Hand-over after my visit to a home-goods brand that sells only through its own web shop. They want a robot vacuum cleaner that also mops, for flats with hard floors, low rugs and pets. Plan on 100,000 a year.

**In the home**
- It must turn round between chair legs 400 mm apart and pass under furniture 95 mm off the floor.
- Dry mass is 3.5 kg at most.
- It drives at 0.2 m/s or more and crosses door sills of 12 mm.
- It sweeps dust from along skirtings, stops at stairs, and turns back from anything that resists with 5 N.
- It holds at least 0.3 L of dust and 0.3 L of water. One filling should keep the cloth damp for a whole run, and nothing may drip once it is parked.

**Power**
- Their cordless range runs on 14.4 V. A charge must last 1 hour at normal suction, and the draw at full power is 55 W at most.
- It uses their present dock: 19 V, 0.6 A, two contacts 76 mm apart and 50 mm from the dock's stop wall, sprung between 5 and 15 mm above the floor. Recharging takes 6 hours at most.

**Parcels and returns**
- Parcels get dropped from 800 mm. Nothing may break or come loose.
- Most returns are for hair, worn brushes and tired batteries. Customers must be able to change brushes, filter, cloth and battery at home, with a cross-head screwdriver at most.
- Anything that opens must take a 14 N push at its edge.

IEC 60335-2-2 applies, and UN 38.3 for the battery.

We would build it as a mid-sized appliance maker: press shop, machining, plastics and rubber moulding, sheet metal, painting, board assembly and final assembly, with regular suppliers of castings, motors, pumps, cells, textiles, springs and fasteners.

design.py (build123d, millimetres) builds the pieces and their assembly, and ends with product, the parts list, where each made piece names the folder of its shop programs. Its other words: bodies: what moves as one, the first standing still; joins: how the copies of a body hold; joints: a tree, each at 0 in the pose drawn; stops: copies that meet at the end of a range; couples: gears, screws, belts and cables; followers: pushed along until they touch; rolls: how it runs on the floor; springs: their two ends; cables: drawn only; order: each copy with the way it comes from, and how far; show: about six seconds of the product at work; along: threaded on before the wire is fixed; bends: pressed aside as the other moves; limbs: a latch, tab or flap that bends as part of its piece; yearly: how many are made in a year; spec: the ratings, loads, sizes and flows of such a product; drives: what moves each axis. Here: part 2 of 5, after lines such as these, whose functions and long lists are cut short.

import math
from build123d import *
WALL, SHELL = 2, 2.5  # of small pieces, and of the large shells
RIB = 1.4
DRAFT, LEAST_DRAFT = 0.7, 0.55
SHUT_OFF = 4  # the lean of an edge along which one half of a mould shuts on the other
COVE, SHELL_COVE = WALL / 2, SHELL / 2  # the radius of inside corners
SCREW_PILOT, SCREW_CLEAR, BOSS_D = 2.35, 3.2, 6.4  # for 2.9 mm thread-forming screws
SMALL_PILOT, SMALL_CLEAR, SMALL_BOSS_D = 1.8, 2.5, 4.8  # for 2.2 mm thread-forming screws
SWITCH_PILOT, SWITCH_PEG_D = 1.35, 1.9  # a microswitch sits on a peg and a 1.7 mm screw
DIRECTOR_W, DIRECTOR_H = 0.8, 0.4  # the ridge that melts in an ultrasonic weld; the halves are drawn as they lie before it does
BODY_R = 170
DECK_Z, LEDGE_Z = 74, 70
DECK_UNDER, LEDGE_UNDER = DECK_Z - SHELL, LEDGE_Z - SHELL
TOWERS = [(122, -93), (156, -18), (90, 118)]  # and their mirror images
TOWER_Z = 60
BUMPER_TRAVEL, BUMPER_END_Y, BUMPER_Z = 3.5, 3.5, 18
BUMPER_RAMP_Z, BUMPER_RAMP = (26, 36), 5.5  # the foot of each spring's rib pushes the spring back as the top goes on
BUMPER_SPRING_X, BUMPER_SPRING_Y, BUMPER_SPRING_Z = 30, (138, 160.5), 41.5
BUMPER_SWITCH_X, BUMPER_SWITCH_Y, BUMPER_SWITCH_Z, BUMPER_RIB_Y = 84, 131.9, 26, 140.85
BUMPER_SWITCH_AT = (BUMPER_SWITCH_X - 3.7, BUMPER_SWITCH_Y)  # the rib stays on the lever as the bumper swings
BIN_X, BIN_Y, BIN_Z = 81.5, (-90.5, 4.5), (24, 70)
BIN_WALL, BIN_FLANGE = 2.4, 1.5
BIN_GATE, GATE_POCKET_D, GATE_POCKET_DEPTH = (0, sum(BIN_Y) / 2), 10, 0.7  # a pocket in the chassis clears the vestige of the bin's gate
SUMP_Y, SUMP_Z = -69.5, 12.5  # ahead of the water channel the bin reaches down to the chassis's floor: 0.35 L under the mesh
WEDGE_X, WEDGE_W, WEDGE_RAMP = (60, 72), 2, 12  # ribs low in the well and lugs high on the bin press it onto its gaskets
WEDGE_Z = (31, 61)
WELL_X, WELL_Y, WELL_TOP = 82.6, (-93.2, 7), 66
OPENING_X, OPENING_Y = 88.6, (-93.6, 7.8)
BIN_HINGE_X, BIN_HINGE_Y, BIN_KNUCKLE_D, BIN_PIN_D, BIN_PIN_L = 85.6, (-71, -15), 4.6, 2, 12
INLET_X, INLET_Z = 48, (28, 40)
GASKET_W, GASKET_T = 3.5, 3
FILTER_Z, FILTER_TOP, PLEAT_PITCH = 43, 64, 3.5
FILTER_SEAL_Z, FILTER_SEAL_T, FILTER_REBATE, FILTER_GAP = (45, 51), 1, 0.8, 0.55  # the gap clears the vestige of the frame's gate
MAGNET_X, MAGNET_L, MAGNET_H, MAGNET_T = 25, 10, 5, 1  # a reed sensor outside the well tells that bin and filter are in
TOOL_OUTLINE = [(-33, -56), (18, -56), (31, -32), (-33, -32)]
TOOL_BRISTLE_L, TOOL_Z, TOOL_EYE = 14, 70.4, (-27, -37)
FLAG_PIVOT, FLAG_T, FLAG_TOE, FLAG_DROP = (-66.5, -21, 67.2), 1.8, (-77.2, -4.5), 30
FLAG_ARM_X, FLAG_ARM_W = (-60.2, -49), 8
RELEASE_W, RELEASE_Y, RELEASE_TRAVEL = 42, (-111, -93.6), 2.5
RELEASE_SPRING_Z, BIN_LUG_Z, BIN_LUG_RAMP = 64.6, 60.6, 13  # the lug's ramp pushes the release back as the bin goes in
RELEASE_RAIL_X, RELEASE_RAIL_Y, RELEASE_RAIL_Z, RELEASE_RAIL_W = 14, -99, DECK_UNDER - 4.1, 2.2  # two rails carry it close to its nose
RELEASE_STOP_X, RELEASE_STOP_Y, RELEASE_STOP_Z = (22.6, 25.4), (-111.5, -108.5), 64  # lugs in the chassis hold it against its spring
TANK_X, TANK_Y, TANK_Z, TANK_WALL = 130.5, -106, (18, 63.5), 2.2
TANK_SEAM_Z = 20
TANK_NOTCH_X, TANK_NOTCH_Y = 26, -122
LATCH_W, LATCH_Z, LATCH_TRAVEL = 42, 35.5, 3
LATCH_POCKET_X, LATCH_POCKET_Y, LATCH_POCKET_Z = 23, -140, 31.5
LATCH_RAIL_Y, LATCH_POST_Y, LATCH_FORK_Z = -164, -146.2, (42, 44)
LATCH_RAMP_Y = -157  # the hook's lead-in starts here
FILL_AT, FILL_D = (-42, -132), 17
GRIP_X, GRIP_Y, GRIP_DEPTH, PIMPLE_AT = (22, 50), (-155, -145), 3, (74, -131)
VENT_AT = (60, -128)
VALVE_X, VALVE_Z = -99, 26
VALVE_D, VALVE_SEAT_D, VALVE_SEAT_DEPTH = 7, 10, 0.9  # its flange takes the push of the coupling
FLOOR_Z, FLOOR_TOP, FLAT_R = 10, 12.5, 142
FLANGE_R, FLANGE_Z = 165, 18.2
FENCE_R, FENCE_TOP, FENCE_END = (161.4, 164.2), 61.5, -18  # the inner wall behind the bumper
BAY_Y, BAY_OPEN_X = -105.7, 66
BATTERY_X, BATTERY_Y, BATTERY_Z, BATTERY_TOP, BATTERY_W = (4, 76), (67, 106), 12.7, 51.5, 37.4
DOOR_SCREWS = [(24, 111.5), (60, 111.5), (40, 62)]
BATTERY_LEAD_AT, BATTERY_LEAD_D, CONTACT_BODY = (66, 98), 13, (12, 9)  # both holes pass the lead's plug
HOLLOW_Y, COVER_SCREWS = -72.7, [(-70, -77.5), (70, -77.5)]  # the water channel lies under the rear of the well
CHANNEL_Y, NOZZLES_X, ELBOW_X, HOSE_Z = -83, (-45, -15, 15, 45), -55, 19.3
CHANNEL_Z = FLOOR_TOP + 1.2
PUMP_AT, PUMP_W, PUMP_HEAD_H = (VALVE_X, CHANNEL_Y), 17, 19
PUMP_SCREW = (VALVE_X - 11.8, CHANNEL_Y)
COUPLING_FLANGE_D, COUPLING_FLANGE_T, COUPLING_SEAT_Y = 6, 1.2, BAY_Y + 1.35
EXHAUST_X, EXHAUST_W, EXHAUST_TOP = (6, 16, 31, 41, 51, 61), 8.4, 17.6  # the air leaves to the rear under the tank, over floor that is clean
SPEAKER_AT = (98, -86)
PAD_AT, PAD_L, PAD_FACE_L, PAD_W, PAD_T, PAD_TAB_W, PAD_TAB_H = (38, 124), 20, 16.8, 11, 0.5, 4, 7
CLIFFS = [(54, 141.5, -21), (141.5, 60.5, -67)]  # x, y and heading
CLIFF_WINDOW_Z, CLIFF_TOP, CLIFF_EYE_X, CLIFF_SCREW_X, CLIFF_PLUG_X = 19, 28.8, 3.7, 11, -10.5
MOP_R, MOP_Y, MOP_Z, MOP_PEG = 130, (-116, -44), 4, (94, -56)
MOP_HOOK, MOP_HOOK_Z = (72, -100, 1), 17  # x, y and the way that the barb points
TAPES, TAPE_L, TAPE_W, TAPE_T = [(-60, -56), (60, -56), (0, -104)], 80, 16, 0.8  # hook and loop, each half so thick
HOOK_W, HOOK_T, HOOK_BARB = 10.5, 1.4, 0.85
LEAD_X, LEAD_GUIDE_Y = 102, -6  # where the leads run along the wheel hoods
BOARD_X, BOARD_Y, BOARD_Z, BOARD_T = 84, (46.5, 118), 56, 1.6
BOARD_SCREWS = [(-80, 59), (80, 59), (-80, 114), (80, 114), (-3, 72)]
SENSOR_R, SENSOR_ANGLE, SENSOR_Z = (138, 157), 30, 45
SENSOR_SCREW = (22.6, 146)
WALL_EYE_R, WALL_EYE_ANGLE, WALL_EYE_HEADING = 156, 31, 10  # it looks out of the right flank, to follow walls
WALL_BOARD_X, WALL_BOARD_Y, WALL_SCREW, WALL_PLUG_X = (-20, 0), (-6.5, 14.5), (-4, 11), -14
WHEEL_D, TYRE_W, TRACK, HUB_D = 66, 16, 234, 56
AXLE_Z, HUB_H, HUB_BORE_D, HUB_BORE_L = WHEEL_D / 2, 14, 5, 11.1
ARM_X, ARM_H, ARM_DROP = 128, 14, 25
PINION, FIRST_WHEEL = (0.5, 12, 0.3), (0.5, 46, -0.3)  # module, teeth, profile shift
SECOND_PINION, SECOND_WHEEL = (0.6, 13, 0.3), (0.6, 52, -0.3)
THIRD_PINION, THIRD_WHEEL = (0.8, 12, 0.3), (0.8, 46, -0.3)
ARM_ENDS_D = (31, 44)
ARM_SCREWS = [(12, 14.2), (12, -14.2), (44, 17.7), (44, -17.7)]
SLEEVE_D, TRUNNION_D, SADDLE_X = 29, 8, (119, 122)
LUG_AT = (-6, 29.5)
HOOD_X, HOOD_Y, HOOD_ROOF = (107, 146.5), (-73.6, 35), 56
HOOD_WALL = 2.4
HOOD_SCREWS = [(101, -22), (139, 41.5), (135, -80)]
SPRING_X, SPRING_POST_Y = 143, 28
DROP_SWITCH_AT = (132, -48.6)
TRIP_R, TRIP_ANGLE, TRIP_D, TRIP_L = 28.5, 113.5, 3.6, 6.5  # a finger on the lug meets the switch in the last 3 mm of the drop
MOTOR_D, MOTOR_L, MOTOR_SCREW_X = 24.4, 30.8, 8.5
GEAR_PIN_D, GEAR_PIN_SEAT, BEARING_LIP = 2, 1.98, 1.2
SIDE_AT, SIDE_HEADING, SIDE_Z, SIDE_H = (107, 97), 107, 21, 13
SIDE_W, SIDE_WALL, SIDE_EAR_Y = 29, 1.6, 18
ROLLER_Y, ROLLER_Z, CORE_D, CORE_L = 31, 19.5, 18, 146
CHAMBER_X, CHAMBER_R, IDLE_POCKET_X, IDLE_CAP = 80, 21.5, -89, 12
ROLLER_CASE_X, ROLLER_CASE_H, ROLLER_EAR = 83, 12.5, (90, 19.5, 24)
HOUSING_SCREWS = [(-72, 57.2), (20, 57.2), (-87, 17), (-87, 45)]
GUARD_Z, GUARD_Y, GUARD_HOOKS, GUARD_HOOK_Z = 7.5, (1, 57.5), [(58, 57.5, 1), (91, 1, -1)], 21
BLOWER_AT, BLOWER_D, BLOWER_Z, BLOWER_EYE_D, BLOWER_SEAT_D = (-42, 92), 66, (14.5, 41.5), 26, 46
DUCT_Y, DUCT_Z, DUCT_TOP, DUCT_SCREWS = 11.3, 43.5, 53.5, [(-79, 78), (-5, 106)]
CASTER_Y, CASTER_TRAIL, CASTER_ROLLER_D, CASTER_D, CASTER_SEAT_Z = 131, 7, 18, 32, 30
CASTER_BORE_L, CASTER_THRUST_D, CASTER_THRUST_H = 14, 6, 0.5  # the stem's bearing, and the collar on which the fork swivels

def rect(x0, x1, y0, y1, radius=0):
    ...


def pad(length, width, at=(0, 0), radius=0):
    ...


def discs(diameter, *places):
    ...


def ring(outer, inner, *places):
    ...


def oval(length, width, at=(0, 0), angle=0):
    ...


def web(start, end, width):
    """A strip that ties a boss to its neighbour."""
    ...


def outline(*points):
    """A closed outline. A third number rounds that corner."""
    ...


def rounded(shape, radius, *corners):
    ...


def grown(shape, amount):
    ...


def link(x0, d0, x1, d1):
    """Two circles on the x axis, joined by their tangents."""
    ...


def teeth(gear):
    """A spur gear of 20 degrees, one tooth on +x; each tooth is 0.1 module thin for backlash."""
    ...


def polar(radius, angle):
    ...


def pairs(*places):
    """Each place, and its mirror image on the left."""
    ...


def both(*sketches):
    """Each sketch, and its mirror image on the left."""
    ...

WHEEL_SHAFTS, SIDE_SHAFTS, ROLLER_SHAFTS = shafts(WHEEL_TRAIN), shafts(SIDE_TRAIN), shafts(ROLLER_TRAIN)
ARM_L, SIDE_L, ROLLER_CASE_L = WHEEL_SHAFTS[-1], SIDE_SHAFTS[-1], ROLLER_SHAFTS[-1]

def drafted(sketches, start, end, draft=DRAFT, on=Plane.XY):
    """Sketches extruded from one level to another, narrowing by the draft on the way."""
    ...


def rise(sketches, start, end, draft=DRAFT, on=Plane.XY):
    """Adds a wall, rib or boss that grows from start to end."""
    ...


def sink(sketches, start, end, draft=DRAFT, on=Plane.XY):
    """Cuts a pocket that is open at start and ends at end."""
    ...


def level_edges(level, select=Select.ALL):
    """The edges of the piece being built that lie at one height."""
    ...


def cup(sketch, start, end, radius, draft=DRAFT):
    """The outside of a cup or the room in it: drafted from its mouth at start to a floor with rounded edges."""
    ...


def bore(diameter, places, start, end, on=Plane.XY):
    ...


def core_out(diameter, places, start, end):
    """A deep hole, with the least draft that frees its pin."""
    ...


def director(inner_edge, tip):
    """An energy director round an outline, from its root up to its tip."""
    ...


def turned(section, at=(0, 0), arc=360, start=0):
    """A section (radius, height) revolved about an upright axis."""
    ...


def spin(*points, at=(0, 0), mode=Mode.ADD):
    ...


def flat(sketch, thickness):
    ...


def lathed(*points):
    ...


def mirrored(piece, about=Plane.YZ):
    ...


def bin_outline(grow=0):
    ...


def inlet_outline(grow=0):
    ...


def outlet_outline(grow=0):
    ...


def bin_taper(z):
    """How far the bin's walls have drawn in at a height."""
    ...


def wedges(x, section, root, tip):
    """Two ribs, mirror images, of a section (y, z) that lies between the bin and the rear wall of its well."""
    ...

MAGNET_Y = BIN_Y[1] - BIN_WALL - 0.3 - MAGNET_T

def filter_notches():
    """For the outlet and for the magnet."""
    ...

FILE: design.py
def make_filter_frame():
    with BuildPart() as frame:
        rise(bin_outline(-BIN_WALL - FILTER_GAP), FILTER_TOP, FILTER_SEAL_Z[1])
        rise(bin_outline(-BIN_WALL - FILTER_REBATE), FILTER_TOP, FILTER_Z)
        sink(bin_outline(-BIN_WALL - 2.2) - pad(MAGNET_L + 3, 2.6, (MAGNET_X, MAGNET_Y)), FILTER_TOP, FILTER_Z + 1.5)
        panes = [rect(x - 23, x + 23, BIN_Y[0] + 8, BIN_Y[1] - 8, 2) for x in (-48.5, 0, 48.5)]
        sink(panes, FILTER_Z + 1.5, FILTER_Z, 0)
        add(filter_notches(), mode=Mode.SUBTRACT)
        rise(rounded(rect(-13, 13, FILTER_TOP - 0.01, FILTER_TOP + 4), 3.5, (-13, 99), (13, 99)), -BIN_Y[1] + BIN_WALL + 0.6, -BIN_Y[1] + BIN_WALL + 2, 0, Plane.XZ)  # grip
    return frame.part


def make_filter_seal():
    with BuildPart() as seal:
        rise(bin_outline(-BIN_WALL - FILTER_REBATE + FILTER_SEAL_T) - bin_outline(-BIN_WALL - 3), FILTER_TOP, FILTER_SEAL_Z[0])
        sink(bin_outline(-BIN_WALL - FILTER_REBATE), FILTER_TOP, FILTER_Z)
        sink(bin_outline(), FILTER_TOP, FILTER_SEAL_Z[1], 0)
    return seal.part


def make_filter_pleats():
    half = BIN_X - BIN_WALL - 2.6
    count = 2 * round(2 * half / PLEAT_PITCH)
    folds = [(-half + k * 2 * half / count, FILTER_Z + 1.5 + 6 * (k % 2)) for k in range(count + 1)]
    with BuildPart() as pleats:
        rise(outline(*folds, *[(x, z + 1) for x, z in folds[::-1]]), -BIN_Y[1] + BIN_WALL + 2.9, -BIN_Y[0] - BIN_WALL - 2.9, 0, Plane.XZ)
    return pleats.part


def make_mesh_screen():
    return flat(rect(-BIN_X + 7.5, BIN_X - 7.5, BIN_Y[0] + 5.5, BIN_Y[1] - 5.5, 2), 0.3)


def make_filter_flag():
    """The filter's rim holds it level by its toe; with no filter in, it hangs down behind the clear cover."""
    (x, y, z), (toe_x, toe_y), (root, end) = FLAG_PIVOT, FLAG_TOE, FLAG_ARM_X
    front, rear = y + FLAG_ARM_W / 2, y - FLAG_ARM_W / 2
    plate = outline((x - 3, y), (x - 3, toe_y - 1.5), (toe_x - 1, toe_y - 1.5), (toe_x - 1, toe_y + 1.5), (x - 3, toe_y + 1.5), (x - 3, toe_y + 3, 1), (x + 2, toe_y + 3, 1), (x + 3, toe_y - 4.5, 1),
                    (x + 8.5, toe_y - 5.5, 1), (x + 9.5, front, 1), (end, front, 1), (end, rear, 1), (root, rear, 1), (root, y + 3), (x + 3, y + 3), (x + 3, y))
    with BuildPart() as flag:
        rise(plate, z - FLAG_T / 2, z + FLAG_T / 2, 0)
        rise(discs(BIN_KNUCKLE_D, (y, z)), x - 3, x + 3, 0, Plane.YZ)
        rise(discs(1.8, FLAG_TOE), z - FLAG_T / 2, FILTER_TOP, 0)
        bore(BIN_PIN_D - 0.04, [(y, z)], x - 3, x + 3, Plane.YZ)
    return flag.part


def make_cleaning_tool():
    (left, rear), (_, front) = TOOL_OUTLINE[0], TOOL_OUTLINE[3]
    handle = outline(*[(*p, 3 if p[0] == left else 1) for p in TOOL_OUTLINE])
    with BuildPart() as tool:
        rise(handle, 0, 3.4)
        sink(grown(handle, -2) & rect(left + 16, 12, rear, front), 0, 1.4, 0)
        sink(outline((left + 3, rear - 1), (left + 11, rear - 1), (left + 7.6, rear + 13), (left + 6.2, rear + 13)), 3.4, 0)  # notch that lifts hair off the roller
        bore(2.6, [TOOL_EYE], 0, 3.4)
    return tool.part


def make_tool_bristles():
    with BuildPart() as bristles:
        rise(rect(0, 1.5, -11.5, 11.5), 0.4, 3, 0)
        rise([rect(1.5, TOOL_BRISTLE_L, y - 1.15, y + 1.15) for y in [-10.2 + 2.55 * k for k in range(9)]], 0.6, 2.8, 0)
    return bristles.part


def make_inlet_gasket():
    return flat(inlet_outline(GASKET_W) - inlet_outline(), GASKET_T)


def make_outlet_gasket():
    return flat(outlet_outline(GASKET_W - 0.4) - outlet_outline(-0.4), GASKET_T)


def make_inlet_flap():
    return flat(rect(-INLET_X - 1.5, INLET_X + 1.5, INLET_Z[0] - 0.5, INLET_Z[1] + 2.6, 1), 0.5)


def release_outline(grow=0):
    half = RELEASE_W / 2 + grow
    return outline((-half, RELEASE_Y[1] + 3 * grow), (-half, RELEASE_Y[0], 7), (half, RELEASE_Y[0], 7), (half, RELEASE_Y[1] + 3 * grow))


def nose_taper():
    return drafted(rect(-7, 7, -200, 0), DECK_UNDER - 2.2, BIN_LUG_Z, SHUT_OFF)[0]


def make_bin_release():
    flange, front = DECK_UNDER - 0.2, RELEASE_Y[1]
    with BuildPart() as release:
        rise(release_outline(), flange, DECK_Z - 0.1, 0)
        rise(rect(-RELEASE_W / 2 - 5, RELEASE_W / 2 + 5, RELEASE_Y[0] - 5, OPENING_Y[0] - 2.4, 1), flange, flange - 1.8, 0)
        rise(both(rect(*RELEASE_STOP_X, *RELEASE_STOP_Y)), flange - 1.8, RELEASE_STOP_Z)
        rise(release_outline(), flange, flange - 3.8)
        scoop = outline((-RELEASE_W / 2 + 1.4, front + 3), (-RELEASE_W / 2 + 1.4, RELEASE_Y[0] + 1.4, 5.6), (RELEASE_W / 2 - 1.4, RELEASE_Y[0] + 1.4, 5.6), (RELEASE_W / 2 - 1.4, front + 3))
        sink(scoop, DECK_Z - 0.1, flange - 2, 22)
        nose = outline((front - 2.2, flange - 3), (front - 2.1, BIN_LUG_Z + 0.2), (BIN_Y[0] - 0.4, BIN_LUG_Z + 0.2), (BIN_Y[0] - 0.4, BIN_LUG_Z + 1), (front, BIN_LUG_Z + 4.6), (front, flange - 2.5), (front - 2.2, flange - 2.5))
        add(drafted(nose, -7, 7, 0, Plane.YZ)[0] & nose_taper())
    return release.part


# ================================================================ water tank
TANK_FRONT_Y, TANK_FLOOR_Z = TANK_Y - 0.06, TANK_SEAM_Z - DIRECTOR_H


def tank_outline():
    plan = discs(2 * BODY_R) & rect(-TANK_X, TANK_X, -200, TANK_Y)
    return plan - rect(-TANK_NOTCH_X, TANK_NOTCH_X, TANK_NOTCH_Y, 0, 3)


def tank_room(inset=0):
    wall, end = TANK_WALL + inset, TANK_X - 4 - 3 * inset
    room = (discs(2 * (BODY_R - wall)) & rect(-end, end, -200, TANK_Y - wall)) - rect(-TANK_NOTCH_X - wall, TANK_NOTCH_X + wall, TANK_NOTCH_Y - wall, 0, 3 + wall)
    return rounded(room, 1.6, *pairs((TANK_NOTCH_X + wall, TANK_Y - wall)))


def make_tank_shell():
    pocket = rect(-LATCH_POCKET_X, LATCH_POCKET_X, -180, LATCH_POCKET_Y, 2)
    with BuildPart() as room:
        rise(tank_room(), TANK_SEAM_Z, TANK_Z[1] - TANK_WALL, LEAST_DRAFT)
        add(cup(grown(pocket, TANK_WALL + 0.3), TANK_Z[1], LATCH_POCKET_Z - TANK_WALL, COVE + TANK_WALL, LEAST_DRAFT), mode=Mode.SUBTRACT)
        fillet(level_edges(TANK_Z[1] - TANK_WALL) + level_edges(LATCH_POCKET_Z - TANK_WALL).sort_by(Axis.Y)[:1], COVE)
    with BuildPart() as tank:
        rise(tank_outline(), TANK_SEAM_Z, TANK_Z[1], LEAST_DRAFT)
        add(room.part, mode=Mode.SUBTRACT)
        lips = both(rect(LATCH_W / 2 + 0.3, LATCH_POCKET_X + 5, -190, -165.6))  # they keep the latch in
        add(cup(grown(pocket, 0.3), TANK_Z[1], LATCH_POCKET_Z, COVE, LEAST_DRAFT) - drafted(lips, TANK_Z[1], LATCH_POCKET_Z, -LEAST_DRAFT), mode=Mode.SUBTRACT)
        rise(both(rect(LATCH_W / 2 + 0.2, LATCH_POCKET_X + 1, -162.5, -160.9)), LATCH_POCKET_Z, TANK_Z[1] - 1, LEAST_DRAFT)
        rise(both(pad(RIB, 10, (14, -157))), LATCH_POCKET_Z, LATCH_Z - LATCH_TRAVEL, 0)
        rise(discs(5.6, (0, LATCH_POST_Y)), LATCH_POCKET_Z, LATCH_FORK_Z[1], LEAST_DRAFT)
        core_out(SCREW_PILOT, [(0, LATCH_POST_Y)], LATCH_FORK_Z[1], LATCH_POCKET_Z)
        rise(discs(11, VENT_AT), TANK_Z[1] - TANK_WALL, TANK_Z[1] - 3, 0)
        bore(8, [VENT_AT], TANK_Z[1], TANK_Z[1] - 1.2)
        bore(4, [VENT_AT], TANK_Z[1], TANK_Z[1] - 4)
        bore(VALVE_D, [(VALVE_X, VALVE_Z)], -TANK_Y - 1, -TANK_Y + 3, Plane.XZ)
        bore(VALVE_SEAT_D, [(VALVE_X, VALVE_Z)], -TANK_Y - 1, -TANK_FRONT_Y + VALVE_SEAT_DEPTH, Plane.XZ)
    return tank.part


def make_tank_base():
    with BuildPart() as base:
        rise(tank_outline(), TANK_FLOOR_Z, TANK_Z[0], 3)
        add(director(grown(tank_room(), (TANK_WALL - DIRECTOR_W) / 2), TANK_SEAM_Z))
        rise(tank_room(0.15) - tank_room(1.45), TANK_FLOOR_Z, TANK_SEAM_Z + 1.1, 0)  # locates the shell for welding
        grips = both(rect(*GRIP_X, *GRIP_Y, 4))
        rise([grown(grip, 1.4) for grip in grips], TANK_FLOOR_Z, TANK_FLOOR_Z + GRIP_DEPTH, 15)
        sink(grips, TANK_Z[0], TANK_Z[0] + GRIP_DEPTH, 15)
        rise(discs(4, *pairs(PIMPLE_AT)), TANK_FLOOR_Z, TANK_FLOOR_Z + 1, 30)
        rise(discs(FILL_D + 3.4, FILL_AT), TANK_FLOOR_Z, TANK_SEAM_Z + 1, 0)
        bore(FILL_D, [FILL_AT], TANK_Z[0], TANK_SEAM_Z + 1)
    return base.part


def make_fill_plug():
    r = FILL_D / 2
    with BuildPart() as plug:
        spin((0, 11), (r - 1.5, 11), (r + 0.6, 3.6), (r + 0.3, 3), (r + 0.3, 0), (r + 2.5, 0), (r + 2.5, -1.5), (r - 2, -1.5), (r - 3, 9), (0, 9))
        rise(rect(r + 1, r + 9, -3.5, 3.5, 1.5), 0, -1.5, 0)  # pull tab
    return plug.part


def make_tank_valve():
    """A slit valve, shut but for the coupling's spigot."""
    r, flange, seat = VALVE_D / 2 + 0.2, VALVE_SEAT_D / 2 - 0.2, VALVE_SEAT_DEPTH
    return lathed((1.3, seat - 1.2), (flange, seat - 1.2), (flange, seat), (r, seat), (r, TANK_WALL + 0.1), (r + 0.5, TANK_WALL + 0.2), (3, 4.8), (1.3, 4.8))


def make_tank_vent():
    """A duckbill valve that lets air in and no water out."""
    return lathed((0.65, 0), (3.8, 0), (3.8, -1), (2.2, -1), (2.2, -2.8), (2.6, -2.9), (1.3, -6), (0.65, -6))


def make_tank_latch():
    """Pressed down by a finger in its pocket, it draws its hook from behind the rear wall."""
    rail_y, top = LATCH_RAIL_Y, TANK_Z[1] - 0.2
    face = rounded(rect(-LATCH_W / 2, LATCH_W / 2, LATCH_Z, top), 5, *pairs((LATCH_W / 2, LATCH_Z)))
    with BuildPart() as latch:
        rise(face, -rail_y, BODY_R, DRAFT, Plane.XZ)
        add(drafted(discs(2 * BODY_R - 1), 0, 80, 0), mode=Mode.INTERSECT)
        rise(face, -rail_y, 152, DRAFT, Plane.XZ)
        rise(both(rect(LATCH_W / 2 - 1, LATCH_POCKET_X - 0.3, LATCH_Z + 6, top)), -rail_y + 1.2, -rail_y - 1.2, 0, Plane.XZ)
        sink(rect(-LATCH_W / 2 + 2.2, LATCH_W / 2 - 2.2, LATCH_Z + 2.2, top - 7, 3), BODY_R, 154, 2, Plane.XZ)
        sink(rect(-LATCH_W / 2 + 2.2, LATCH_W / 2 - 2.2, top - 5, top - 2), 152, 165, DRAFT, Plane.XZ)
        rise(outline((-166.6, top - 0.5), (-166.6, top + 2.8), (-165.8, top + 2.8), (LATCH_RAMP_Y, top - 0.5)), -7, 7, 0, Plane.YZ)
        rise(rect(-7, 7, LATCH_FORK_Z[0] - 0.05, LATCH_FORK_Z[1] + 0.05), 152.5, -LATCH_POST_Y - 4, LEAST_DRAFT, Plane.XZ)
        sink(oval(12, 5.9, (0, LATCH_POST_Y + 3.05), 90), LATCH_FORK_Z[0] - 1, LATCH_FORK_Z[1] + 1, 0)
    return latch.part


# ================================================================ chassis and bottom covers
def side_place(side):
    """A side brush's gearbox: origin under its motor, x toward the brush."""
    heading = 90 + side * (SIDE_HEADING - 90)
    return Pos(side * SIDE_AT[0], SIDE_AT[1], SIDE_Z) * Rot(0, 0, heading) * Pos(-SIDE_L, 0)


def cliff_places():
    return [Pos(side * x, y) * Rot(0, 0, 90 + side * (heading - 90)) for x, y, heading in CLIFFS for side in (1, -1)]


def wall_board_place(z=SENSOR_Z):
    return Pos(*polar(WALL_EYE_R, WALL_EYE_ANGLE), z) * Rot(0, 0, WALL_EYE_HEADING)


def spot(place, x, y, z=0):
    return tuple((place * Pos(x, y, z)).position)


def hood_outline(grow=0):
    """The inside of the right wheel's bay."""
    (x0, x1), (y0, y1) = HOOD_X, HOOD_Y
    step_x, step_y = SADDLE_X[1] + 0.8 - grow, -WHEEL_D / 2 - 7 - grow
    return outline((x0 - grow, y1 + grow, 2 + grow), (x0 - grow, step_y, 2 + grow), (step_x, step_y), (step_x, y0 - grow, 1 + grow), (x1 + grow, y0 - grow, 2 + grow), (x1 + grow, y1 + grow, 2 + grow))


def door_outline(grow=0):
    plate = rect(BATTERY_X[0] - 1 - grow, BATTERY_X[1] + 1 + grow, BATTERY_Y[0] - 1 - grow, BATTERY_Y[1] + 1 + grow, 2 + grow)
    return plate + [pad(9 + 2 * grow, 9 + 2 * grow, p, 2 + grow) + pad(9 + 2 * grow, 8, (p[0], p[1] - math.copysign(4, p[1] - BATTERY_Y[0]))) for p in DOOR_SCREWS]


def cover_outline(grow=0):
    return rect(-WELL_X + 1 - grow, WELL_X - 1 + grow, WELL_Y[0] + 1 - grow, HOLLOW_Y - 0.6 + grow, 2 + grow)


def side_ears():
    return [spot(side_place(side), SIDE_L / 2, y)[:2] for side in (1, -1) for y in (SIDE_EAR_Y, -SIDE_EAR_Y)]


def switch_holes(x, y):
    """A right microswitch's holes: for its screw, and for its peg."""
    return [(x + side * SUB_MICROSWITCH_LEVER_PITCH / 2, y) for side in (-1, 1)]


def hooks():
    """Place, way and catch level of the hooks on roller guard and mop holder."""
    return [(*hook, GUARD_HOOK_Z) for hook in pairs(*GUARD_HOOKS)] + [(*hook, MOP_HOOK_Z) for hook in pairs(MOP_HOOK)]


def snap_hook(x, y, way, root, catch):
    """Its barb has a ramp of 45 degrees below, so that a firm pull lets it go."""
    side = ((-HOOK_T - 0.1, root), (0.3 - HOOK_T, catch + 3), (-0.3, catch + 3), (HOOK_BARB, catch + 1), *hook_face(root, catch)[::-1])
    return drafted(outline(*[(y + way * u, z) for u, z in side]), x - HOOK_W, x + HOOK_W, 0, Plane.YZ)[0] & hook_taper(x, y, root, catch)


def hook_taper(x, y, root, catch):
    """A hook narrows from its root on."""
    return drafted(pad(HOOK_W, 6, (x, y)), root, catch + 4, SHUT_OFF)[0]


def hook_face(root, catch):
    return (0, root), (0, root + 1.5), (0.12, catch - 0.1), (HOOK_BARB, catch + HOOK_BARB - 0.22)


def tall_bosses():
    """Places and top of the bosses that are cored from below."""
    return [(BOARD_SCREWS, BOARD_Z), (DUCT_SCREWS, DUCT_Z), (pairs(*HOOD_SCREWS), AXLE_Z), (pairs(SENSOR_SCREW), SENSOR_Z)]


def footed_boss(place, top):
    r, root = (BOSS_D + 1) / 2, FLOOR_Z + 1
    taper = (top - root) * math.tan(math.radians(LEAST_DRAFT))
    return turned(outline((0, root), (r + 1.5, root), (r + 1.5, FLOOR_TOP), (r, FLOOR_TOP, COVE), (r - taper, top), (0, top)), place)


def fence():
    """The inner wall, open for the sensor boards and for the bumper's ribs."""
    (inner, outer), lean = FENCE_R, 0.4
    foot = [(inner, FLANGE_Z + SHELL, SHELL_COVE), (inner - 2, FLANGE_Z + SHELL), (inner - 2, FLANGE_Z + 1), (outer, FLANGE_Z + 1)]
    wall = turned(outline(*foot, (outer - lean, FENCE_TOP), (inner + lean, FENCE_TOP)), arc=180 - 2 * FENCE_END, start=FENCE_END)
    ends = both(Rot(0, 0, FENCE_END + 1) * rect(150, 180, -20, 0))
    gaps = [(ends, FLANGE_Z), (rect(-BUMPER_SWITCH_X + 2, BUMPER_SWITCH_X - 2, 100, 200), SENSOR_Z), (both(rect(BUMPER_SWITCH_X - 13, BUMPER_SWITCH_X + 5, 100, 200)), FLANGE_Z),
            (both(rect(BUMPER_SPRING_X - 4.5, BUMPER_SPRING_X + 7, 100, 200)), BUMPER_RAMP_Z[0] - 2),
            (wall_board_place(0) * rect(-5, 30, WALL_BOARD_Y[0] - 2, WALL_BOARD_Y[1] + 1), SENSOR_Z)]
    return wall - [gap for sketch, floor in gaps for gap in drafted(sketch, FENCE_TOP + 1, floor)]


def exhaust_slots():
    """Through the foot of the tank bay's wall, and the floor just inside it."""
    walls = [(x, TANK_NOTCH_Y + 0.4 if x < TANK_NOTCH_X else BAY_Y) for x in EXHAUST_X]
    return drafted([rect(x - EXHAUST_W / 2, x + EXHAUST_W / 2, y - 1, y + 7.5) for x, y in pairs(*walls)], FLOOR_Z - 1, EXHAUST_TOP, SHUT_OFF)


def stand(sketches, top, draft=DRAFT):
    """Adds walls or bosses to the chassis's flat floor, and rounds their feet."""
    rise(sketches, FLOOR_Z + 1, top, draft)
    fillet(level_edges(FLOOR_TOP, Select.LAST), SHELL_COVE)

def make_chassis():
    root, cone_r = FLOOR_Z + 1, FLANGE_R - 7
    well = rect(-WELL_X, WELL_X, *WELL_Y, 2)
    battery = rect(*BATTERY_X, *BATTERY_Y, 1.6)
    cliffs, cliff_screws = cliff_places(), [spot(p, CLIFF_SCREW_X, 0)[:2] for p in cliff_places()]
    jog = rounded(rect(-TANK_NOTCH_X + 0.4, TANK_NOTCH_X - 0.4, TANK_NOTCH_Y + 0.4, BAY_Y + 1), 3, *pairs((TANK_NOTCH_X, TANK_NOTCH_Y)))
    ears = [(ROLLER_EAR[0], ROLLER_Y + side * ROLLER_EAR[1]) for side in (1, -1)]
    wall_screw = spot(wall_board_place(), *WALL_SCREW)[:2]
    bay_wall = rect(-TANK_X + 3, TANK_X - 3, BAY_Y, BAY_Y + 2.6) + jog - rect(-TANK_NOTCH_X + 3, TANK_NOTCH_X - 3, TANK_NOTCH_Y + 3, 0, 1)
    lead_guides = both(rect(WELL_X + 1, LEAD_X - 2.2, LEAD_GUIDE_Y - 1, LEAD_GUIDE_Y + 1))
    with BuildPart() as chassis:
        # the floor, and on it the tank bay's wall, the bin's well with the guides for the leads, the wheel bays, the caster's dome and the tall bosses
        rise(discs(2 * BODY_R + 10), FLOOR_Z, FLOOR_TOP, 0)
        stand(bay_wall, DECK_UNDER - 2.1, LEAST_DRAFT)
        rise(grown(well, SHELL), root, WELL_TOP, LEAST_DRAFT)
        rise(lead_guides, root, WELL_TOP - 3, LEAST_DRAFT)
        fillet(level_edges(FLOOR_TOP).filter_by(lambda edge: abs(edge.center().X) < LEAD_X and WELL_Y[0] - 3 < edge.center().Y < LEAD_GUIDE_Y + 2), SHELL_COVE)
        stand(both(hood_outline(2.7) + rect(SADDLE_X[0], ARM_X, HOOD_Y[0] - 2.7, -WHEEL_D / 2 - 8)), AXLE_Z)
        stand(discs(CASTER_D + 8.4, (0, CASTER_Y)), CASTER_SEAT_Z + SHELL)
        fillet(level_edges(CASTER_SEAT_Z + SHELL), SHELL_COVE + SHELL)
        rise(discs(9, (0, CASTER_Y)), CASTER_SEAT_Z + SHELL, CASTER_SEAT_Z + CASTER_BORE_L)
        fillet(level_edges(CASTER_SEAT_Z + SHELL, Select.LAST), SHELL_COVE)
        add([footed_boss(place, top) for places, top in tall_bosses() for place in places])
        sink(rect(-CHAMBER_X - 6, CHAMBER_X + 6, ROLLER_Y, ROLLER_Y + CHAMBER_R + SHELL + 0.2), FLOOR_TOP, FLOOR_TOP + WALL, 0)  # their feet stop short of the roller's housing
        # the rim and its fence
        spin((FLAT_R - 0.6, root), (FLANGE_R, root), (FLANGE_R, FLANGE_Z + SHELL), (cone_r - 0.6, FLANGE_Z + SHELL), (FLAT_R - 0.6, FLOOR_TOP))
        rise(ring(2 * (BODY_R - SHELL - 0.3), 2 * FLANGE_R - 2) & rect(-200, 200, -200, 0), root, FLANGE_Z + 2.5, 0)
        add(fence())
        # the tank's bay: wings with rails
        sink((rect(-TANK_X - 1, TANK_X + 1, -200, BAY_Y - 0.2) - discs(2 * FLAT_R + 14)) + (rect(-BAY_OPEN_X, BAY_OPEN_X, -200, BAY_Y - 0.2) - grown(jog, 0.2)), 0, 30, 0)
        rise(both(*[rect(x - RIB / 2, x + RIB / 2, -math.sqrt((FLAT_R + 4) ** 2 - x**2), BAY_Y + 1) for x in (70, 81, 92)]), root, TANK_Z[0])
        rise(pad(12, RIB + 0.6, (0, TANK_NOTCH_Y + 12)) + pad(RIB + 0.6, 10, (0, TANK_NOTCH_Y + 7)), root, RELEASE_SPRING_Z + 1, LEAST_DRAFT)
        sink(rect(-2.7, 2.7, TANK_NOTCH_Y + 2.4, BAY_Y), RELEASE_SPRING_Z + 2, RELEASE_SPRING_Z - 2.6)
        sink(both(rect(RELEASE_STOP_X[0] - 1, RELEASE_STOP_X[1] + 1, RELEASE_STOP_Y[0] - RELEASE_TRAVEL - 0.4, RELEASE_STOP_Y[1] + 0.05)), DECK_UNDER - 2, RELEASE_STOP_Z - 0.4)
        add(exhaust_slots(), mode=Mode.SUBTRACT)
        # inside the well, the floor is raised at the rear
        rise(both(*[rect(x - 0.9, x + 0.9, BAY_Y + 1, WELL_Y[0] - 1) for x in (36, 56, 82)]), root, VALVE_Z + 2, LEAST_DRAFT)  # the exhaust passes over them
        add(cup(well, WELL_TOP + 0.1, BIN_Z[0], SHELL_COVE, LEAST_DRAFT), mode=Mode.SUBTRACT)
        add(cup(rect(-WELL_X, WELL_X, SUMP_Y - 1.4, WELL_Y[1], 2), WELL_TOP + 0.1, SUMP_Z, SHELL_COVE, LEAST_DRAFT), mode=Mode.SUBTRACT)
        sink(discs(GATE_POCKET_D, BIN_GATE), SUMP_Z, SUMP_Z - GATE_POCKET_DEPTH, 60)
        sink(rect(-WELL_X - 3, WELL_X + 3, WELL_Y[1] - 1.4, WELL_Y[1] + 5), WELL_TOP + 0.1, BIN_Z[0], LEAST_DRAFT)
        low, knee, back = BIN_Z[0] - 1, WEDGE_Z[0], WELL_Y[0] - 0.5
        add(wedges(WEDGE_X[0], [(back, low), (BIN_Y[0] + bin_taper(low), low), (BIN_Y[0] + bin_taper(knee), knee), (back, knee + WEDGE_RAMP)], low, knee + WEDGE_RAMP))
        sink(rect(-RELEASE_W / 2 - 0.8, RELEASE_W / 2 + 0.8, WELL_Y[0] - 3, WELL_Y[0] + 1), WELL_TOP + 0.1, BIN_LUG_Z - 6)
        rise(both(web((RELEASE_RAIL_X, WELL_Y[0]), (RELEASE_RAIL_X, RELEASE_RAIL_Y), RELEASE_RAIL_W)), root, RELEASE_RAIL_Z, LEAST_DRAFT)
        # ribs at the wheel bays, battery bay, towers
        rise(both(*[rect(HOOD_X[1] + 1, math.sqrt((FENCE_R[0] + 1) ** 2 - y**2), y - 0.9, y + 0.9) for y in (-38, 4, 24)]), root, AXLE_Z - 1)
        rise(door_outline(1.8), root, FLOOR_TOP + 1.7, 0)
        add(cup(grown(battery, SHELL), root, BATTERY_TOP + WALL, COVE + WALL))
        rise(discs(11.6, *pairs(*TOWERS)), root, TOWER_Z, LEAST_DRAFT)
        low_webs = [web(HOOD_SCREWS[1], (HOOD_SCREWS[1][0], HOOD_Y[1] + 1), 5), web(HOOD_SCREWS[2], (HOOD_SCREWS[2][0], HOOD_Y[0] - 1), 5), web(TOWERS[1], (HOOD_X[1] + 1, TOWERS[1][1]), 7)]
        rise(both(web(HOOD_SCREWS[0], (HOOD_X[0] - 1, HOOD_SCREWS[0][1]), BOSS_D)), root, AXLE_Z)
        rise([*both(*low_webs), web(DUCT_SCREWS[1], (0, CASTER_Y), 5)], root, CASTER_SEAT_Z + 2)
        rise([*both(web(BOARD_SCREWS[3], TOWERS[2], 5)), web(BOARD_SCREWS[4], (BATTERY_X[0], BOARD_SCREWS[4][1]), 5)], root, BATTERY_TOP + 1)
        rise(discs(BOSS_D, *ears), root, ROLLER_EAR[2])
        rise(discs(SMALL_BOSS_D + 0.4, *side_ears()), root, SIDE_Z + 4)
        rise(discs(SMALL_BOSS_D, *DOOR_SCREWS), root, FLOOR_Z + 10)
        # sockets for the cliff sensors, seats for switches, springs, blower, pump and loudspeaker
        rise([p * pad(17.4, 11.4, radius=1.5) for p in cliffs], root, CLIFF_TOP)
        rise(discs(SMALL_BOSS_D + 0.8, *cliff_screws), root, CLIFF_TOP)
        rise(discs(SMALL_BOSS_D + 0.6, wall_screw), root, SENSOR_Z, LEAST_DRAFT)
        switch_screw, switch_peg = switch_holes(*BUMPER_SWITCH_AT)
        rise(discs(4.2, *pairs(switch_screw, switch_peg)), root, BUMPER_SWITCH_Z)
        rise(discs(SWITCH_PEG_D, *pairs(switch_peg)), BUMPER_SWITCH_Z, BUMPER_SWITCH_Z + 3, 0)
        x, y, stop = BUMPER_SPRING_X, BUMPER_SPRING_Y[0], BUMPER_SPRING_Y[1] - BUMPER_TRAVEL + 0.65
        rise(both(rect(x - 4.9, x + 4.9, y - 1.8, stop) - rect(x - 2.9, x + 2.9, y + 0.25, stop + 1)), root, SENSOR_Z, LEAST_DRAFT)
        rise(both(pad(7, 1.8, (x, y + 6)), rect(x - 3.5, x + 3.5, stop - 2.6, stop)), root, BUMPER_SPRING_Z - 3, LEAST_DRAFT)  # the front one stops the bumper
        rise([Pos(*BLOWER_AT) * Rot(0, 0, a) * rect(BLOWER_D / 2 + 0.1, BLOWER_D / 2 + 3.4, -0.9, 0.9) for a in (75, 205, 325)], root, BLOWER_Z[0] + 12)
        rise(pad(PUMP_W + 3.2, PUMP_W + 3.2, PUMP_AT, 2) - pad(PUMP_W + 0.3, PUMP_W + 0.3, PUMP_AT, 1.5), FLOOR_TOP, FLOOR_TOP + 3, 0)
        rise(discs(BOSS_D - 0.2, PUMP_SCREW), root, FLOOR_TOP + PUMP_HEAD_H, LEAST_DRAFT)
        rise(ring(23.4, 20.2, SPEAKER_AT), FLOOR_TOP, FLOOR_TOP + 3, 0)
        add([rib for x, y, way, catch in hooks() for rib in drafted(rect(x - 6, x + 6, y + way * 0.15, y + way * 2), root, catch - 0.05, LEAST_DRAFT)])
        spin((FLAT_R, FLOOR_Z - 1), (FLAT_R, FLOOR_Z), (cone_r, FLANGE_Z), (BODY_R + 10, FLANGE_Z), (BODY_R + 10, FLOOR_Z - 1), mode=Mode.SUBTRACT)  # the ramp that climbs sills
        # hollows from below
        add(cup(cover_outline(0.6), FLOOR_Z, BIN_Z[0] - 2.2, SHELL_COVE), mode=Mode.SUBTRACT)
        rise(discs(SMALL_BOSS_D + 0.4, *COVER_SCREWS), BIN_Z[0] - 2.2, FLOOR_TOP)
        sink(door_outline(0.2), FLOOR_Z, FLOOR_Z + WALL, 0)
        add(cup(battery, FLOOR_Z, BATTERY_TOP, COVE), mode=Mode.SUBTRACT)
        add(cup(discs(CASTER_D + 3.6, (0, CASTER_Y)), FLOOR_Z, CASTER_SEAT_Z, SHELL_COVE), mode=Mode.SUBTRACT)
        sink(discs(7.4, *pairs(*TOWERS)), FLOOR_Z, TOWER_Z - 2.2, LEAST_DRAFT)
        add([hole for places, top in tall_bosses() for d, start, end in ((3.8, FLOOR_Z, top - 10.5), (SCREW_PILOT, top, top - 9))
             for hole in drafted(discs(d, *places), start, end, LEAST_DRAFT)], mode=Mode.SUBTRACT)
        sink([p * pad(14, 8, radius=0.6) for p in cliffs], FLOOR_Z, CLIFF_WINDOW_Z)
        sink([p * pad(6.3, 6.4, (side * CLIFF_EYE_X, 0), 0.6) for p in cliffs for side in (1, -1)], CLIFF_WINDOW_Z, CLIFF_TOP, LEAST_DRAFT)  # a wall parts emitter and receiver
        # openings
        sink(both(hood_outline()), AXLE_Z, FLOOR_Z)
        pivots = [(SLEEVE_D + 0.2, SADDLE_X[0] - 1, SADDLE_X[1] + 2), (TRUNNION_D + 0.3, HOOD_X[1] - 1, HOOD_X[1] + 3)]
        add([hole for side in (1, -1) for d, start, end in pivots for hole in drafted(discs(d, (-ARM_L, AXLE_Z)), side * start, side * end, 0, Plane.YZ)], mode=Mode.SUBTRACT)
        sink(roller_opening(), FLOOR_Z, FLOOR_TOP, 0)
        sink([rect(x - 5.4, x + 5.4, y + way * 0.15, y - way * 2.2) for x, y, way, _ in hooks()], FLOOR_Z, FLOOR_TOP, 0)
        add(hose_arch(), mode=Mode.SUBTRACT)
        slots = [pad(2.2, length, (SPEAKER_AT[0] + dx, SPEAKER_AT[1])) for dx, length in ((-4.4, 11), (0, 15), (4.4, 11))]
        slots += [pad(1, PAD_TAB_W - 0.06, (x + side * (PAD_L - PAD_T) / 2, y)) for x, y in pairs(PAD_AT) for side in (1, -1)]
        sink(slots, FLOOR_Z, FLOOR_TOP + 3.5, 0)
        sink(discs(13.4, *pairs(SIDE_AT)), SIDE_Z, FLOOR_Z)
        sink([oval(5.4, 4.25, peg) for peg in pairs(MOP_PEG)], FLOOR_Z, FLOOR_TOP, 0)  # the pegs keep the mop's hooks engaged, and take its drag
        bore(4.2, [(0, CASTER_Y)], CASTER_SEAT_Z, CASTER_SEAT_Z + CASTER_BORE_L)
        sink(pad(CONTACT_BODY[0] + 0.2, CONTACT_BODY[1] + 0.2, BATTERY_LEAD_AT), BATTERY_TOP, BATTERY_TOP + WALL, 0)
        bore(3.4, [(VALVE_X, VALVE_Z)], -BAY_Y + 1, -BAY_Y - 4, Plane.XZ)
        bore(COUPLING_FLANGE_D + 0.2, [(VALVE_X, VALVE_Z)], -BAY_Y + 1, -COUPLING_SEAT_Y, Plane.XZ)
        bore(SCREW_CLEAR, pairs(*TOWERS), TOWER_Z - 3, TOWER_Z)
        bore(SMALL_CLEAR, HOUSING_SCREWS, FLOOR_Z, FLOOR_TOP)
        bore(4.6, HOUSING_SCREWS, FLOOR_Z, FLOOR_Z + 0.5)
        pilots = [
            (SCREW_PILOT, [PUMP_SCREW], FLOOR_TOP + PUMP_HEAD_H, FLOOR_TOP + 3),
            (SWITCH_PILOT, pairs(switch_screw), BUMPER_SWITCH_Z, BUMPER_SWITCH_Z - 5.4),
            (SCREW_PILOT, ears, ROLLER_EAR[2], FLOOR_TOP),
            (SMALL_PILOT, side_ears(), SIDE_Z + 4, SIDE_Z - 2.2),
            (SMALL_PILOT, [wall_screw], SENSOR_Z, SENSOR_Z - 8),
            (SMALL_PILOT, cliff_screws, CLIFF_TOP, CLIFF_TOP - 8),
            (SMALL_PILOT, DOOR_SCREWS + COVER_SCREWS, FLOOR_Z, FLOOR_Z + 8.5),
        ]
        add([hole for d, places, start, end in pilots for hole in drafted(discs(d, *places), start, end, LEAST_DRAFT)], mode=Mode.SUBTRACT)
    return chassis.part


def roller_opening():
    return (rect(-CHAMBER_X, CHAMBER_X, WELL_Y[1] + SHELL + 0.1, ROLLER_Y + CHAMBER_R) + rect(IDLE_POCKET_X, 0, ROLLER_Y - IDLE_CAP / 2 - 0.3, ROLLER_Y + IDLE_CAP / 2 + 0.3)
            + rect(0, ROLLER_CASE_X + ROLLER_CASE_H + 3, ROLLER_Y - 11, ROLLER_Y + 11))


def hose_arch():
    """Lets the hose through the foot of the well's wall."""
    with BuildPart() as arch:
        rise(pad(8, 7.8, (-WELL_X - 0.2, CHANNEL_Y)), FLOOR_Z - 1, BIN_Z[0] - 2.3, SHUT_OFF)
        fillet(level_edges(BIN_Z[0] - 2.3).filter_by(Axis.X), 2)
    return arch.part


def make_battery_door():
    with BuildPart() as door:
        rise(door_outline(), FLOOR_Z + WALL, FLOOR_Z, 0)
        rise([rect(BATTERY_X[0] + 4, BATTERY_X[1] - 4, y - RIB / 2, y + RIB / 2) for y in (BATTERY_Y[0] + 10, BATTERY_Y[1] - 10)], FLOOR_Z + WALL, BATTERY_Z, 0)
        bore(SMALL_CLEAR, DOOR_SCREWS, FLOOR_Z, FLOOR_Z + WALL)
        bore(4.6, DOOR_SCREWS, FLOOR_Z, FLOOR_Z + 0.8)
    return door.part


def channel_outline(grow=0):
    return oval(NOZZLES_X[-1] - ELBOW_X + 6 + 2 * grow, 4 + 2 * grow, ((NOZZLES_X[-1] + ELBOW_X) / 2, CHANNEL_Y))


def make_bottom_cover():
    with BuildPart() as cover:
        rise(cover_outline(), FLOOR_TOP, FLOOR_Z, 0)
        rise(channel_outline(1.5) - channel_outline(), FLOOR_TOP, CHANNEL_Z - DIRECTOR_H, 0)
        add(director(channel_outline((1.5 - DIRECTOR_W) / 2), CHANNEL_Z))
        rise(discs(4, *[(x, CHANNEL_Y) for x in NOZZLES_X]), FLOOR_Z, FLOOR_Z - 2, 10)
        bore(1, [(x, CHANNEL_Y) for x in NOZZLES_X], FLOOR_Z - 2, FLOOR_TOP)
        bore(SMALL_CLEAR, COVER_SCREWS, FLOOR_Z, FLOOR_TOP)
        bore(4.6, COVER_SCREWS, FLOOR_Z, FLOOR_Z + 0.8)
    return cover.part


def make_channel_cap():
    z = CHANNEL_Z
    with BuildPart() as cap:
        rise(channel_outline(2.9), z, z + 1.4, 0)
        rise(channel_outline(2.9) - channel_outline(1.65), z, z - 0.7, 0)
        rise(discs(6, (ELBOW_X, CHANNEL_Y)), z + 1.4, z + 3, 0)
        bore(3.1, [(ELBOW_X, CHANNEL_Y)], z, z + 3)
    return cap.part


def mop_outline(grow=0):
    return rounded(discs(2 * (MOP_R + grow)) & rect(-200, 200, MOP_Y[0] - grow, MOP_Y[1] + grow), 8 + grow)


def make_mop_holder():
    with BuildPart() as holder:
        rise(mop_outline(), MOP_Z, FLOOR_Z)
        sink(mop_outline(-WALL), FLOOR_Z, MOP_Z + SHELL)
        rise([rect(x - RIB / 2, x + RIB / 2, MOP_Y[0] + 1, MOP_Y[1] - 1) & mop_outline(-1) for x in (-60, -30, 0, 30, 60)], MOP_Z + SHELL, FLOOR_Z)
        sink([oval(18, 9, (x, CHANNEL_Y)) for x in NOZZLES_X], MOP_Z, MOP_Z + SHELL, 0)
        rise([pad(TAPE_L + 3.4, TAPE_W + 3.4, place, 2) for place in TAPES], MOP_Z + SHELL, MOP_Z + 2 * TAPE_T + 1.6, 0)
        sink([pad(TAPE_L + 0.6, TAPE_W + 0.6, place, 0.5) for place in TAPES], MOP_Z, MOP_Z + 2 * TAPE_T, 0)
        for peg in pairs(MOP_PEG):
            spin((0, MOP_Z + 2), (2.05, MOP_Z + 2), (1.97, FLOOR_TOP - 0.6), (1.5, FLOOR_TOP), (0, FLOOR_TOP), at=peg)
        for x, y, way in pairs(MOP_HOOK):
            sink(rect(x - 6, x + 6, y, y + way * 3), MOP_Z, MOP_Z + SHELL, 0)  # window under the barb
            add(snap_hook(x, y, way, MOP_Z + 1, MOP_HOOK_Z))
    return holder.part


def make_mop_cloth():
    return flat(mop_outline(1), MOP_Z)


def make_charging_pad():
    """A plate under the floor, with two tabs that stand up through it."""
    half, bend = PAD_L / 2, PAD_T
    tab = (rounded(rect(-half, half, 0, PAD_TAB_H), bend + PAD_T, (-half, 0), (half, 0)) - rounded(rect(-half + PAD_T, half - PAD_T, PAD_T, PAD_TAB_H + 1), bend, (-half, 0), (half, 0)))
    with BuildPart() as plate:
        rise(tab, -PAD_TAB_W / 2, PAD_TAB_W / 2, 0, Plane.XZ)
        rise(pad(PAD_FACE_L, PAD_W, radius=1), 0, PAD_T, 0)
    return plate.part


def make_cliff_window():
    with BuildPart() as window:
        rise(pad(13.6, 7.6, radius=0.6), 0, 1.5, 0)
    return window.part


# ================================================================ wheel modules
def gear_cluster(wheel, wheel_w, pinion, pinion_w):
    with BuildPart() as gear:
        rise(teeth(wheel), 0, wheel_w, 0)
        rise(teeth(pinion), wheel_w, wheel_w + pinion_w, 0)
        bore(GEAR_PIN_D + 0.1, [(0, 0)], 0, wheel_w + pinion_w)
    return gear.part


def plain_gear(gear, width, hole):
    with BuildPart() as part:
        rise(teeth(gear), 0, width, 0)
        bore(hole, [(0, 0)], 0, width)
    return part.part


def make_motor_pinion():
    return plain_gear(PINION, 4.5, 1.94)


def make_first_cluster():
    return gear_cluster(FIRST_WHEEL, 3, SECOND_PINION, 6.2)


def make_second_cluster():
    return gear_cluster(SECOND_WHEEL, 4, THIRD_PINION, 6.4)


def make_axle_gear():
    with BuildPart() as gear:
        rise(teeth(THIRD_WHEEL), 0, 5.6, 0)
        sink(ring(30, 12), 0, 1.6, 3)
        sink(ring(30, 12), 5.6, 4, 3)
        bore(6.9, [(0, 0)], 0, 5.6)
    return gear.part


AXLE_PROFILE = [(0, -16), (2.2, -16), (2.52, -15.6), (2.52, -5.4), (3, -5), (3, 0), (3.5, 0), (3.5, 8.8), (2.7, 9.2), (2.7, 10), (2, 10), (2, 13.6), (1.7, 14), (0, 14)]
AXLE_KNURLS = [(-15.4, -6), (2.8, 8.4)]  # for the hub and for the gear


def make_wheel_axle():
    """z as in the arm; the two bearing seats are ground."""
    return lathed(*AXLE_PROFILE)


def arm_outline(grow=0):
    return link(0, ARM_ENDS_D[0] + 2 * grow, ARM_L, ARM_ENDS_D[1] + 2 * grow)


def make_wheel_arm():
    """The gear case that swings about its motor: x toward the axle, z outboard."""
    pins = [(x, 0) for x in WHEEL_SHAFTS[1:3]]
    with BuildPart() as arm:
        rise(arm_outline(), ARM_H, 0)
        add(cup(arm_outline(-2.2), ARM_H, WALL, COVE), mode=Mode.SUBTRACT)
        rise(discs(SMALL_BOSS_D, *ARM_SCREWS), WALL, ARM_H)
        rise(discs(SLEEVE_D), 0, -10)
        rise(discs(SLEEVE_D + 1.6), 0, SADDLE_X[1] + 1 - ARM_X)
        rise(discs(17.4, (ARM_L, 0)), 0, -5 - BEARING_LIP)
        fillet(level_edges(0, Select.LAST), COVE)
        rise(discs(5, *pins), 0, -2, 0)
        rise(discs(5, pins[0]), WALL, 4.2, 0)
        rise(discs(5, pins[1]), WALL, 2.4, 0)
        add(cup(discs(MOTOR_D + 0.6), -10, 0, 0.8, 1.2), mode=Mode.SUBTRACT)  # its corner lies inside that of the motor's can
        core_out(13.03, [(ARM_L, 0)], WALL, -5)  # bearing 686, shut in by the axle's collar
        bore(10.8, [(ARM_L, 0)], -5, -5 - BEARING_LIP)
        bore(6.5, [(0, 0)], 0, WALL)
        bore(2.3, [(0, MOTOR_SCREW_X), (0, -MOTOR_SCREW_X)], 0, WALL)
        sink(discs(GEAR_PIN_D + 0.2, *pins), 4.2, WALL, 1)
        bore(GEAR_PIN_SEAT, pins, WALL, -1)
        core_out(SMALL_PILOT, ARM_SCREWS, ARM_H, 3)
    return arm.part


def make_right_gear_cover():
    top = ARM_H + WALL
    lug = Rot(0, 0, math.degrees(math.atan2(LUG_AT[1], LUG_AT[0]))) * link(8, 13, math.hypot(*LUG_AT), 7) + Rot(0, 0, TRIP_ANGLE) * link(8, 11, TRIP_R, TRIP_D + 1.4)
    with BuildPart() as cover:
        rise(arm_outline(), ARM_H, top, 0)
        rise(lug - arm_outline(-1), ARM_H, top, 0)
        rise(discs(TRIP_D, polar(TRIP_R, TRIP_ANGLE)), ARM_H, ARM_H - TRIP_L)
        rise(discs(TRUNNION_D), top, top + 5)
        rise(discs(TRUNNION_D + 3), top, HOOD_X[1] - ARM_X - 0.3, 0)
        sink(discs(4.4), top + 5, top)
        rise(discs(5, (WHEEL_SHAFTS[2], 0)), ARM_H, ARM_H - 0.8, 0)
        rise(discs(12.6, (ARM_L, 0)), ARM_H, ARM_H - 4)
        core_out(8.98, [(ARM_L, 0)], ARM_H - 4, ARM_H)
        bore(6.4, [(ARM_L, 0)], ARM_H, ARM_H + 0.6)
        bore(GEAR_PIN_D + 0.05, [(x, 0) for x in WHEEL_SHAFTS[1:3]], ARM_H - 1, ARM_H + 1.1)
        bore(SMALL_CLEAR, ARM_SCREWS, ARM_H, top)
        bore(2.4, [LUG_AT], ARM_H, top)
    return cover.part


def make_left_gear_cover():
    return mirrored(make_right_gear_cover(), Plane.XZ)


def wheel_hub_blank():
    """z = 0 is the inboard face."""
    r = HUB_D / 2
    with BuildPart() as hub:
        spin((0, 0), (r - 0.1, 0), (r, TYRE_W / 2), (r - 0.1, TYRE_W), (r - 1.8, TYRE_W), (r - 2.1, WALL, COVE), (5.2, WALL, COVE), (5, 12), (3.9, 12), (3.9, HUB_H), (0, HUB_H))
        rise([Rot(0, 0, a) * rect(4, r - 1.5, -0.7, 0.7) for a in range(0, 360, 60)], WALL, 11)
        core_out(4.5, [(0, 0)], HUB_H, WALL)
    return hub.part


def make_wheel_hub():
    with BuildPart() as hub:
        add(wheel_hub_blank())
        floor = HUB_H - HUB_BORE_L
        spin((0, HUB_H), (HUB_BORE_D / 2, HUB_H), (HUB_BORE_D / 2, floor), (0, floor - 0.3 * HUB_BORE_D), mode=Mode.SUBTRACT)  # drilled straight for the axle's knurl
    return hub.part


def make_tyre():
    r, half = HUB_D / 2, TYRE_W / 2
    with BuildPart() as tyre:
        spin((r - 0.1, 0), (AXLE_Z - 2.2, 0), (AXLE_Z - 2, half), (AXLE_Z - 2.2, TYRE_W), (r - 0.1, TYRE_W), (r, half))
        block = rect(AXLE_Z - 3, AXLE_Z + 1, -3.6, 3.6) & discs(WHEEL_D)
        rise([Rot(0, 0, a) * block for a in range(0, 360, 20)], half, 0)
        rise([Rot(0, 0, a + 10) * block for a in range(0, 360, 20)], half, TYRE_W)
    return tyre.part


def hood_room(grow):
    """The space over the right tyre and arm, grown by a wall."""
    tyre_top, roof, radius = AXLE_Z + WHEEL_D / 2 + 1.6 + grow, HOOD_ROOF + grow, HOOD_WALL / 2 + grow
    arch = outline((HOOD_Y[1] + 3, AXLE_Z - 1), (HOOD_Y[1] + 3, AXLE_Z + 12 + grow), (HOOD_Y[1] - 16 + grow, tyre_top, 20), (-WHEEL_D / 2 + 6 - grow, tyre_top, 20), (-WHEEL_D / 2 - 12, AXLE_Z + 12 + grow), (-WHEEL_D / 2 - 12, AXLE_Z - 1))
    with BuildPart() as over_tyre:
        rise(rect(HOOD_X[0] - grow, ARM_X - 1 + grow, -100, 100), AXLE_Z, tyre_top + 1)
        add(drafted(arch, 0, 200, 0, Plane.YZ), mode=Mode.INTERSECT)
        fillet(level_edges(tyre_top).filter_by(Axis.Y), radius)
        add(drafted(hood_outline(grow) & rect(0, 200, -WHEEL_D / 2 - 7 - grow, 100), AXLE_Z, tyre_top + 1), mode=Mode.INTERSECT)
    with BuildPart() as room:
        add(cup(rect(0, HOOD_X[1] + grow, HOOD_Y[0] - grow, HOOD_Y[1] + grow, 2 + grow), AXLE_Z, roof, radius))
        add(drafted(hood_outline(grow), AXLE_Z, roof), mode=Mode.INTERSECT)
        sink(rect(0, ARM_X - 3 - grow, -WHEEL_D / 2 - 5 + grow, 100), HOOD_ROOF + 3, AXLE_Z + 14 + grow)
        add(over_tyre.part)
    return room.part


def lug_at(drop):
    """Where the spring's eye on the arm lies, forward and up."""
    y, z = polar(math.hypot(*LUG_AT), math.degrees(math.atan2(LUG_AT[1], LUG_AT[0])) - drop)
    return y - ARM_L, z + AXLE_Z


def make_right_wheel_hood():
    roof = HOOD_ROOF + HOOD_WALL
    switch_screw, switch_peg = switch_holes(*DROP_SWITCH_AT)
    with BuildPart() as hood:
        add(hood_room(HOOD_WALL))
        rise(rect(SADDLE_X[0], SADDLE_X[1] + 0.6, HOOD_Y[0] - 2.2, -WHEEL_D / 2 - 8), AXLE_Z, AXLE_Z + SLEEVE_D / 2 + 2.5)
        ears = [discs(7.4, p) + pad(5, 5, (p[0] + dx, p[1] + dy)) for p, (dx, dy) in zip(HOOD_SCREWS, ((3, 0), (0, -3.5), (0, 3.5)))]
        rise(ears, AXLE_Z, AXLE_Z + 2.5, 0)
        rise(pad(2.4, 7, (SPRING_X, SPRING_POST_Y)), roof, lug_at(0)[1] + 3.5)
        rise(rect(SPRING_X - 0.9, SPRING_X + 0.9, SPRING_POST_Y + 3, HOOD_Y[1]), roof - 1, roof + 3)  # stiffens the spring's post
        add(hood_room(0), mode=Mode.SUBTRACT)
        rise(rect(ARM_X + 2, ARM_X + ARM_H - 2, -1, 1), HOOD_ROOF, AXLE_Z + ARM_ENDS_D[1] / 2, 0)  # the robot's weight rests on this
        rise(discs(SWITCH_PEG_D, switch_peg), roof, roof + 3, 0)
        rise(discs(4.2, switch_screw), HOOD_ROOF, roof - 6.4)
        core_out(SWITCH_PILOT, [switch_screw], roof, roof - 5.2)
        raised, dropped = (polar(TRIP_R, TRIP_ANGLE - drop)[0] - ARM_L for drop in (0, ARM_DROP))
        slot = rect(SPRING_X - 1.6, SPRING_X + 1.6, raised - 3.2, lug_at(ARM_DROP)[0] + 3.25)
        sink(slot + rect(ARM_X + ARM_H - TRIP_L - 0.6, SPRING_X, raised - 3.2, dropped), HOOD_ROOF - 1, roof, 0)  # for the lug and its finger
        bore(SLEEVE_D + 0.2, [(-ARM_L, AXLE_Z)], SADDLE_X[0] - 1, SADDLE_X[1] + 2, Plane.YZ)
        bore(TRUNNION_D + 0.3, [(-ARM_L, AXLE_Z)], HOOD_X[1] - 1, HOOD_X[1] + 3, Plane.YZ)
        bore(SCREW_CLEAR, HOOD_SCREWS, AXLE_Z, AXLE_Z + 2.5)
        bore(2.4, [(SPRING_POST_Y, lug_at(0)[1])], SPRING_X - 2, SPRING_X + 2, Plane.YZ)
    return hood.part


def make_left_wheel_hood():
    return mirrored(make_right_wheel_hood())


# ================================================================ side brushes
def side_outline(grow=0):
    return oval(SIDE_L + SIDE_W + 2 * grow, SIDE_W + 2 * grow, (SIDE_L / 2, 0))


def side_ear_places():
    return [(SIDE_L / 2, SIDE_EAR_Y), (SIDE_L / 2, -SIDE_EAR_Y)]
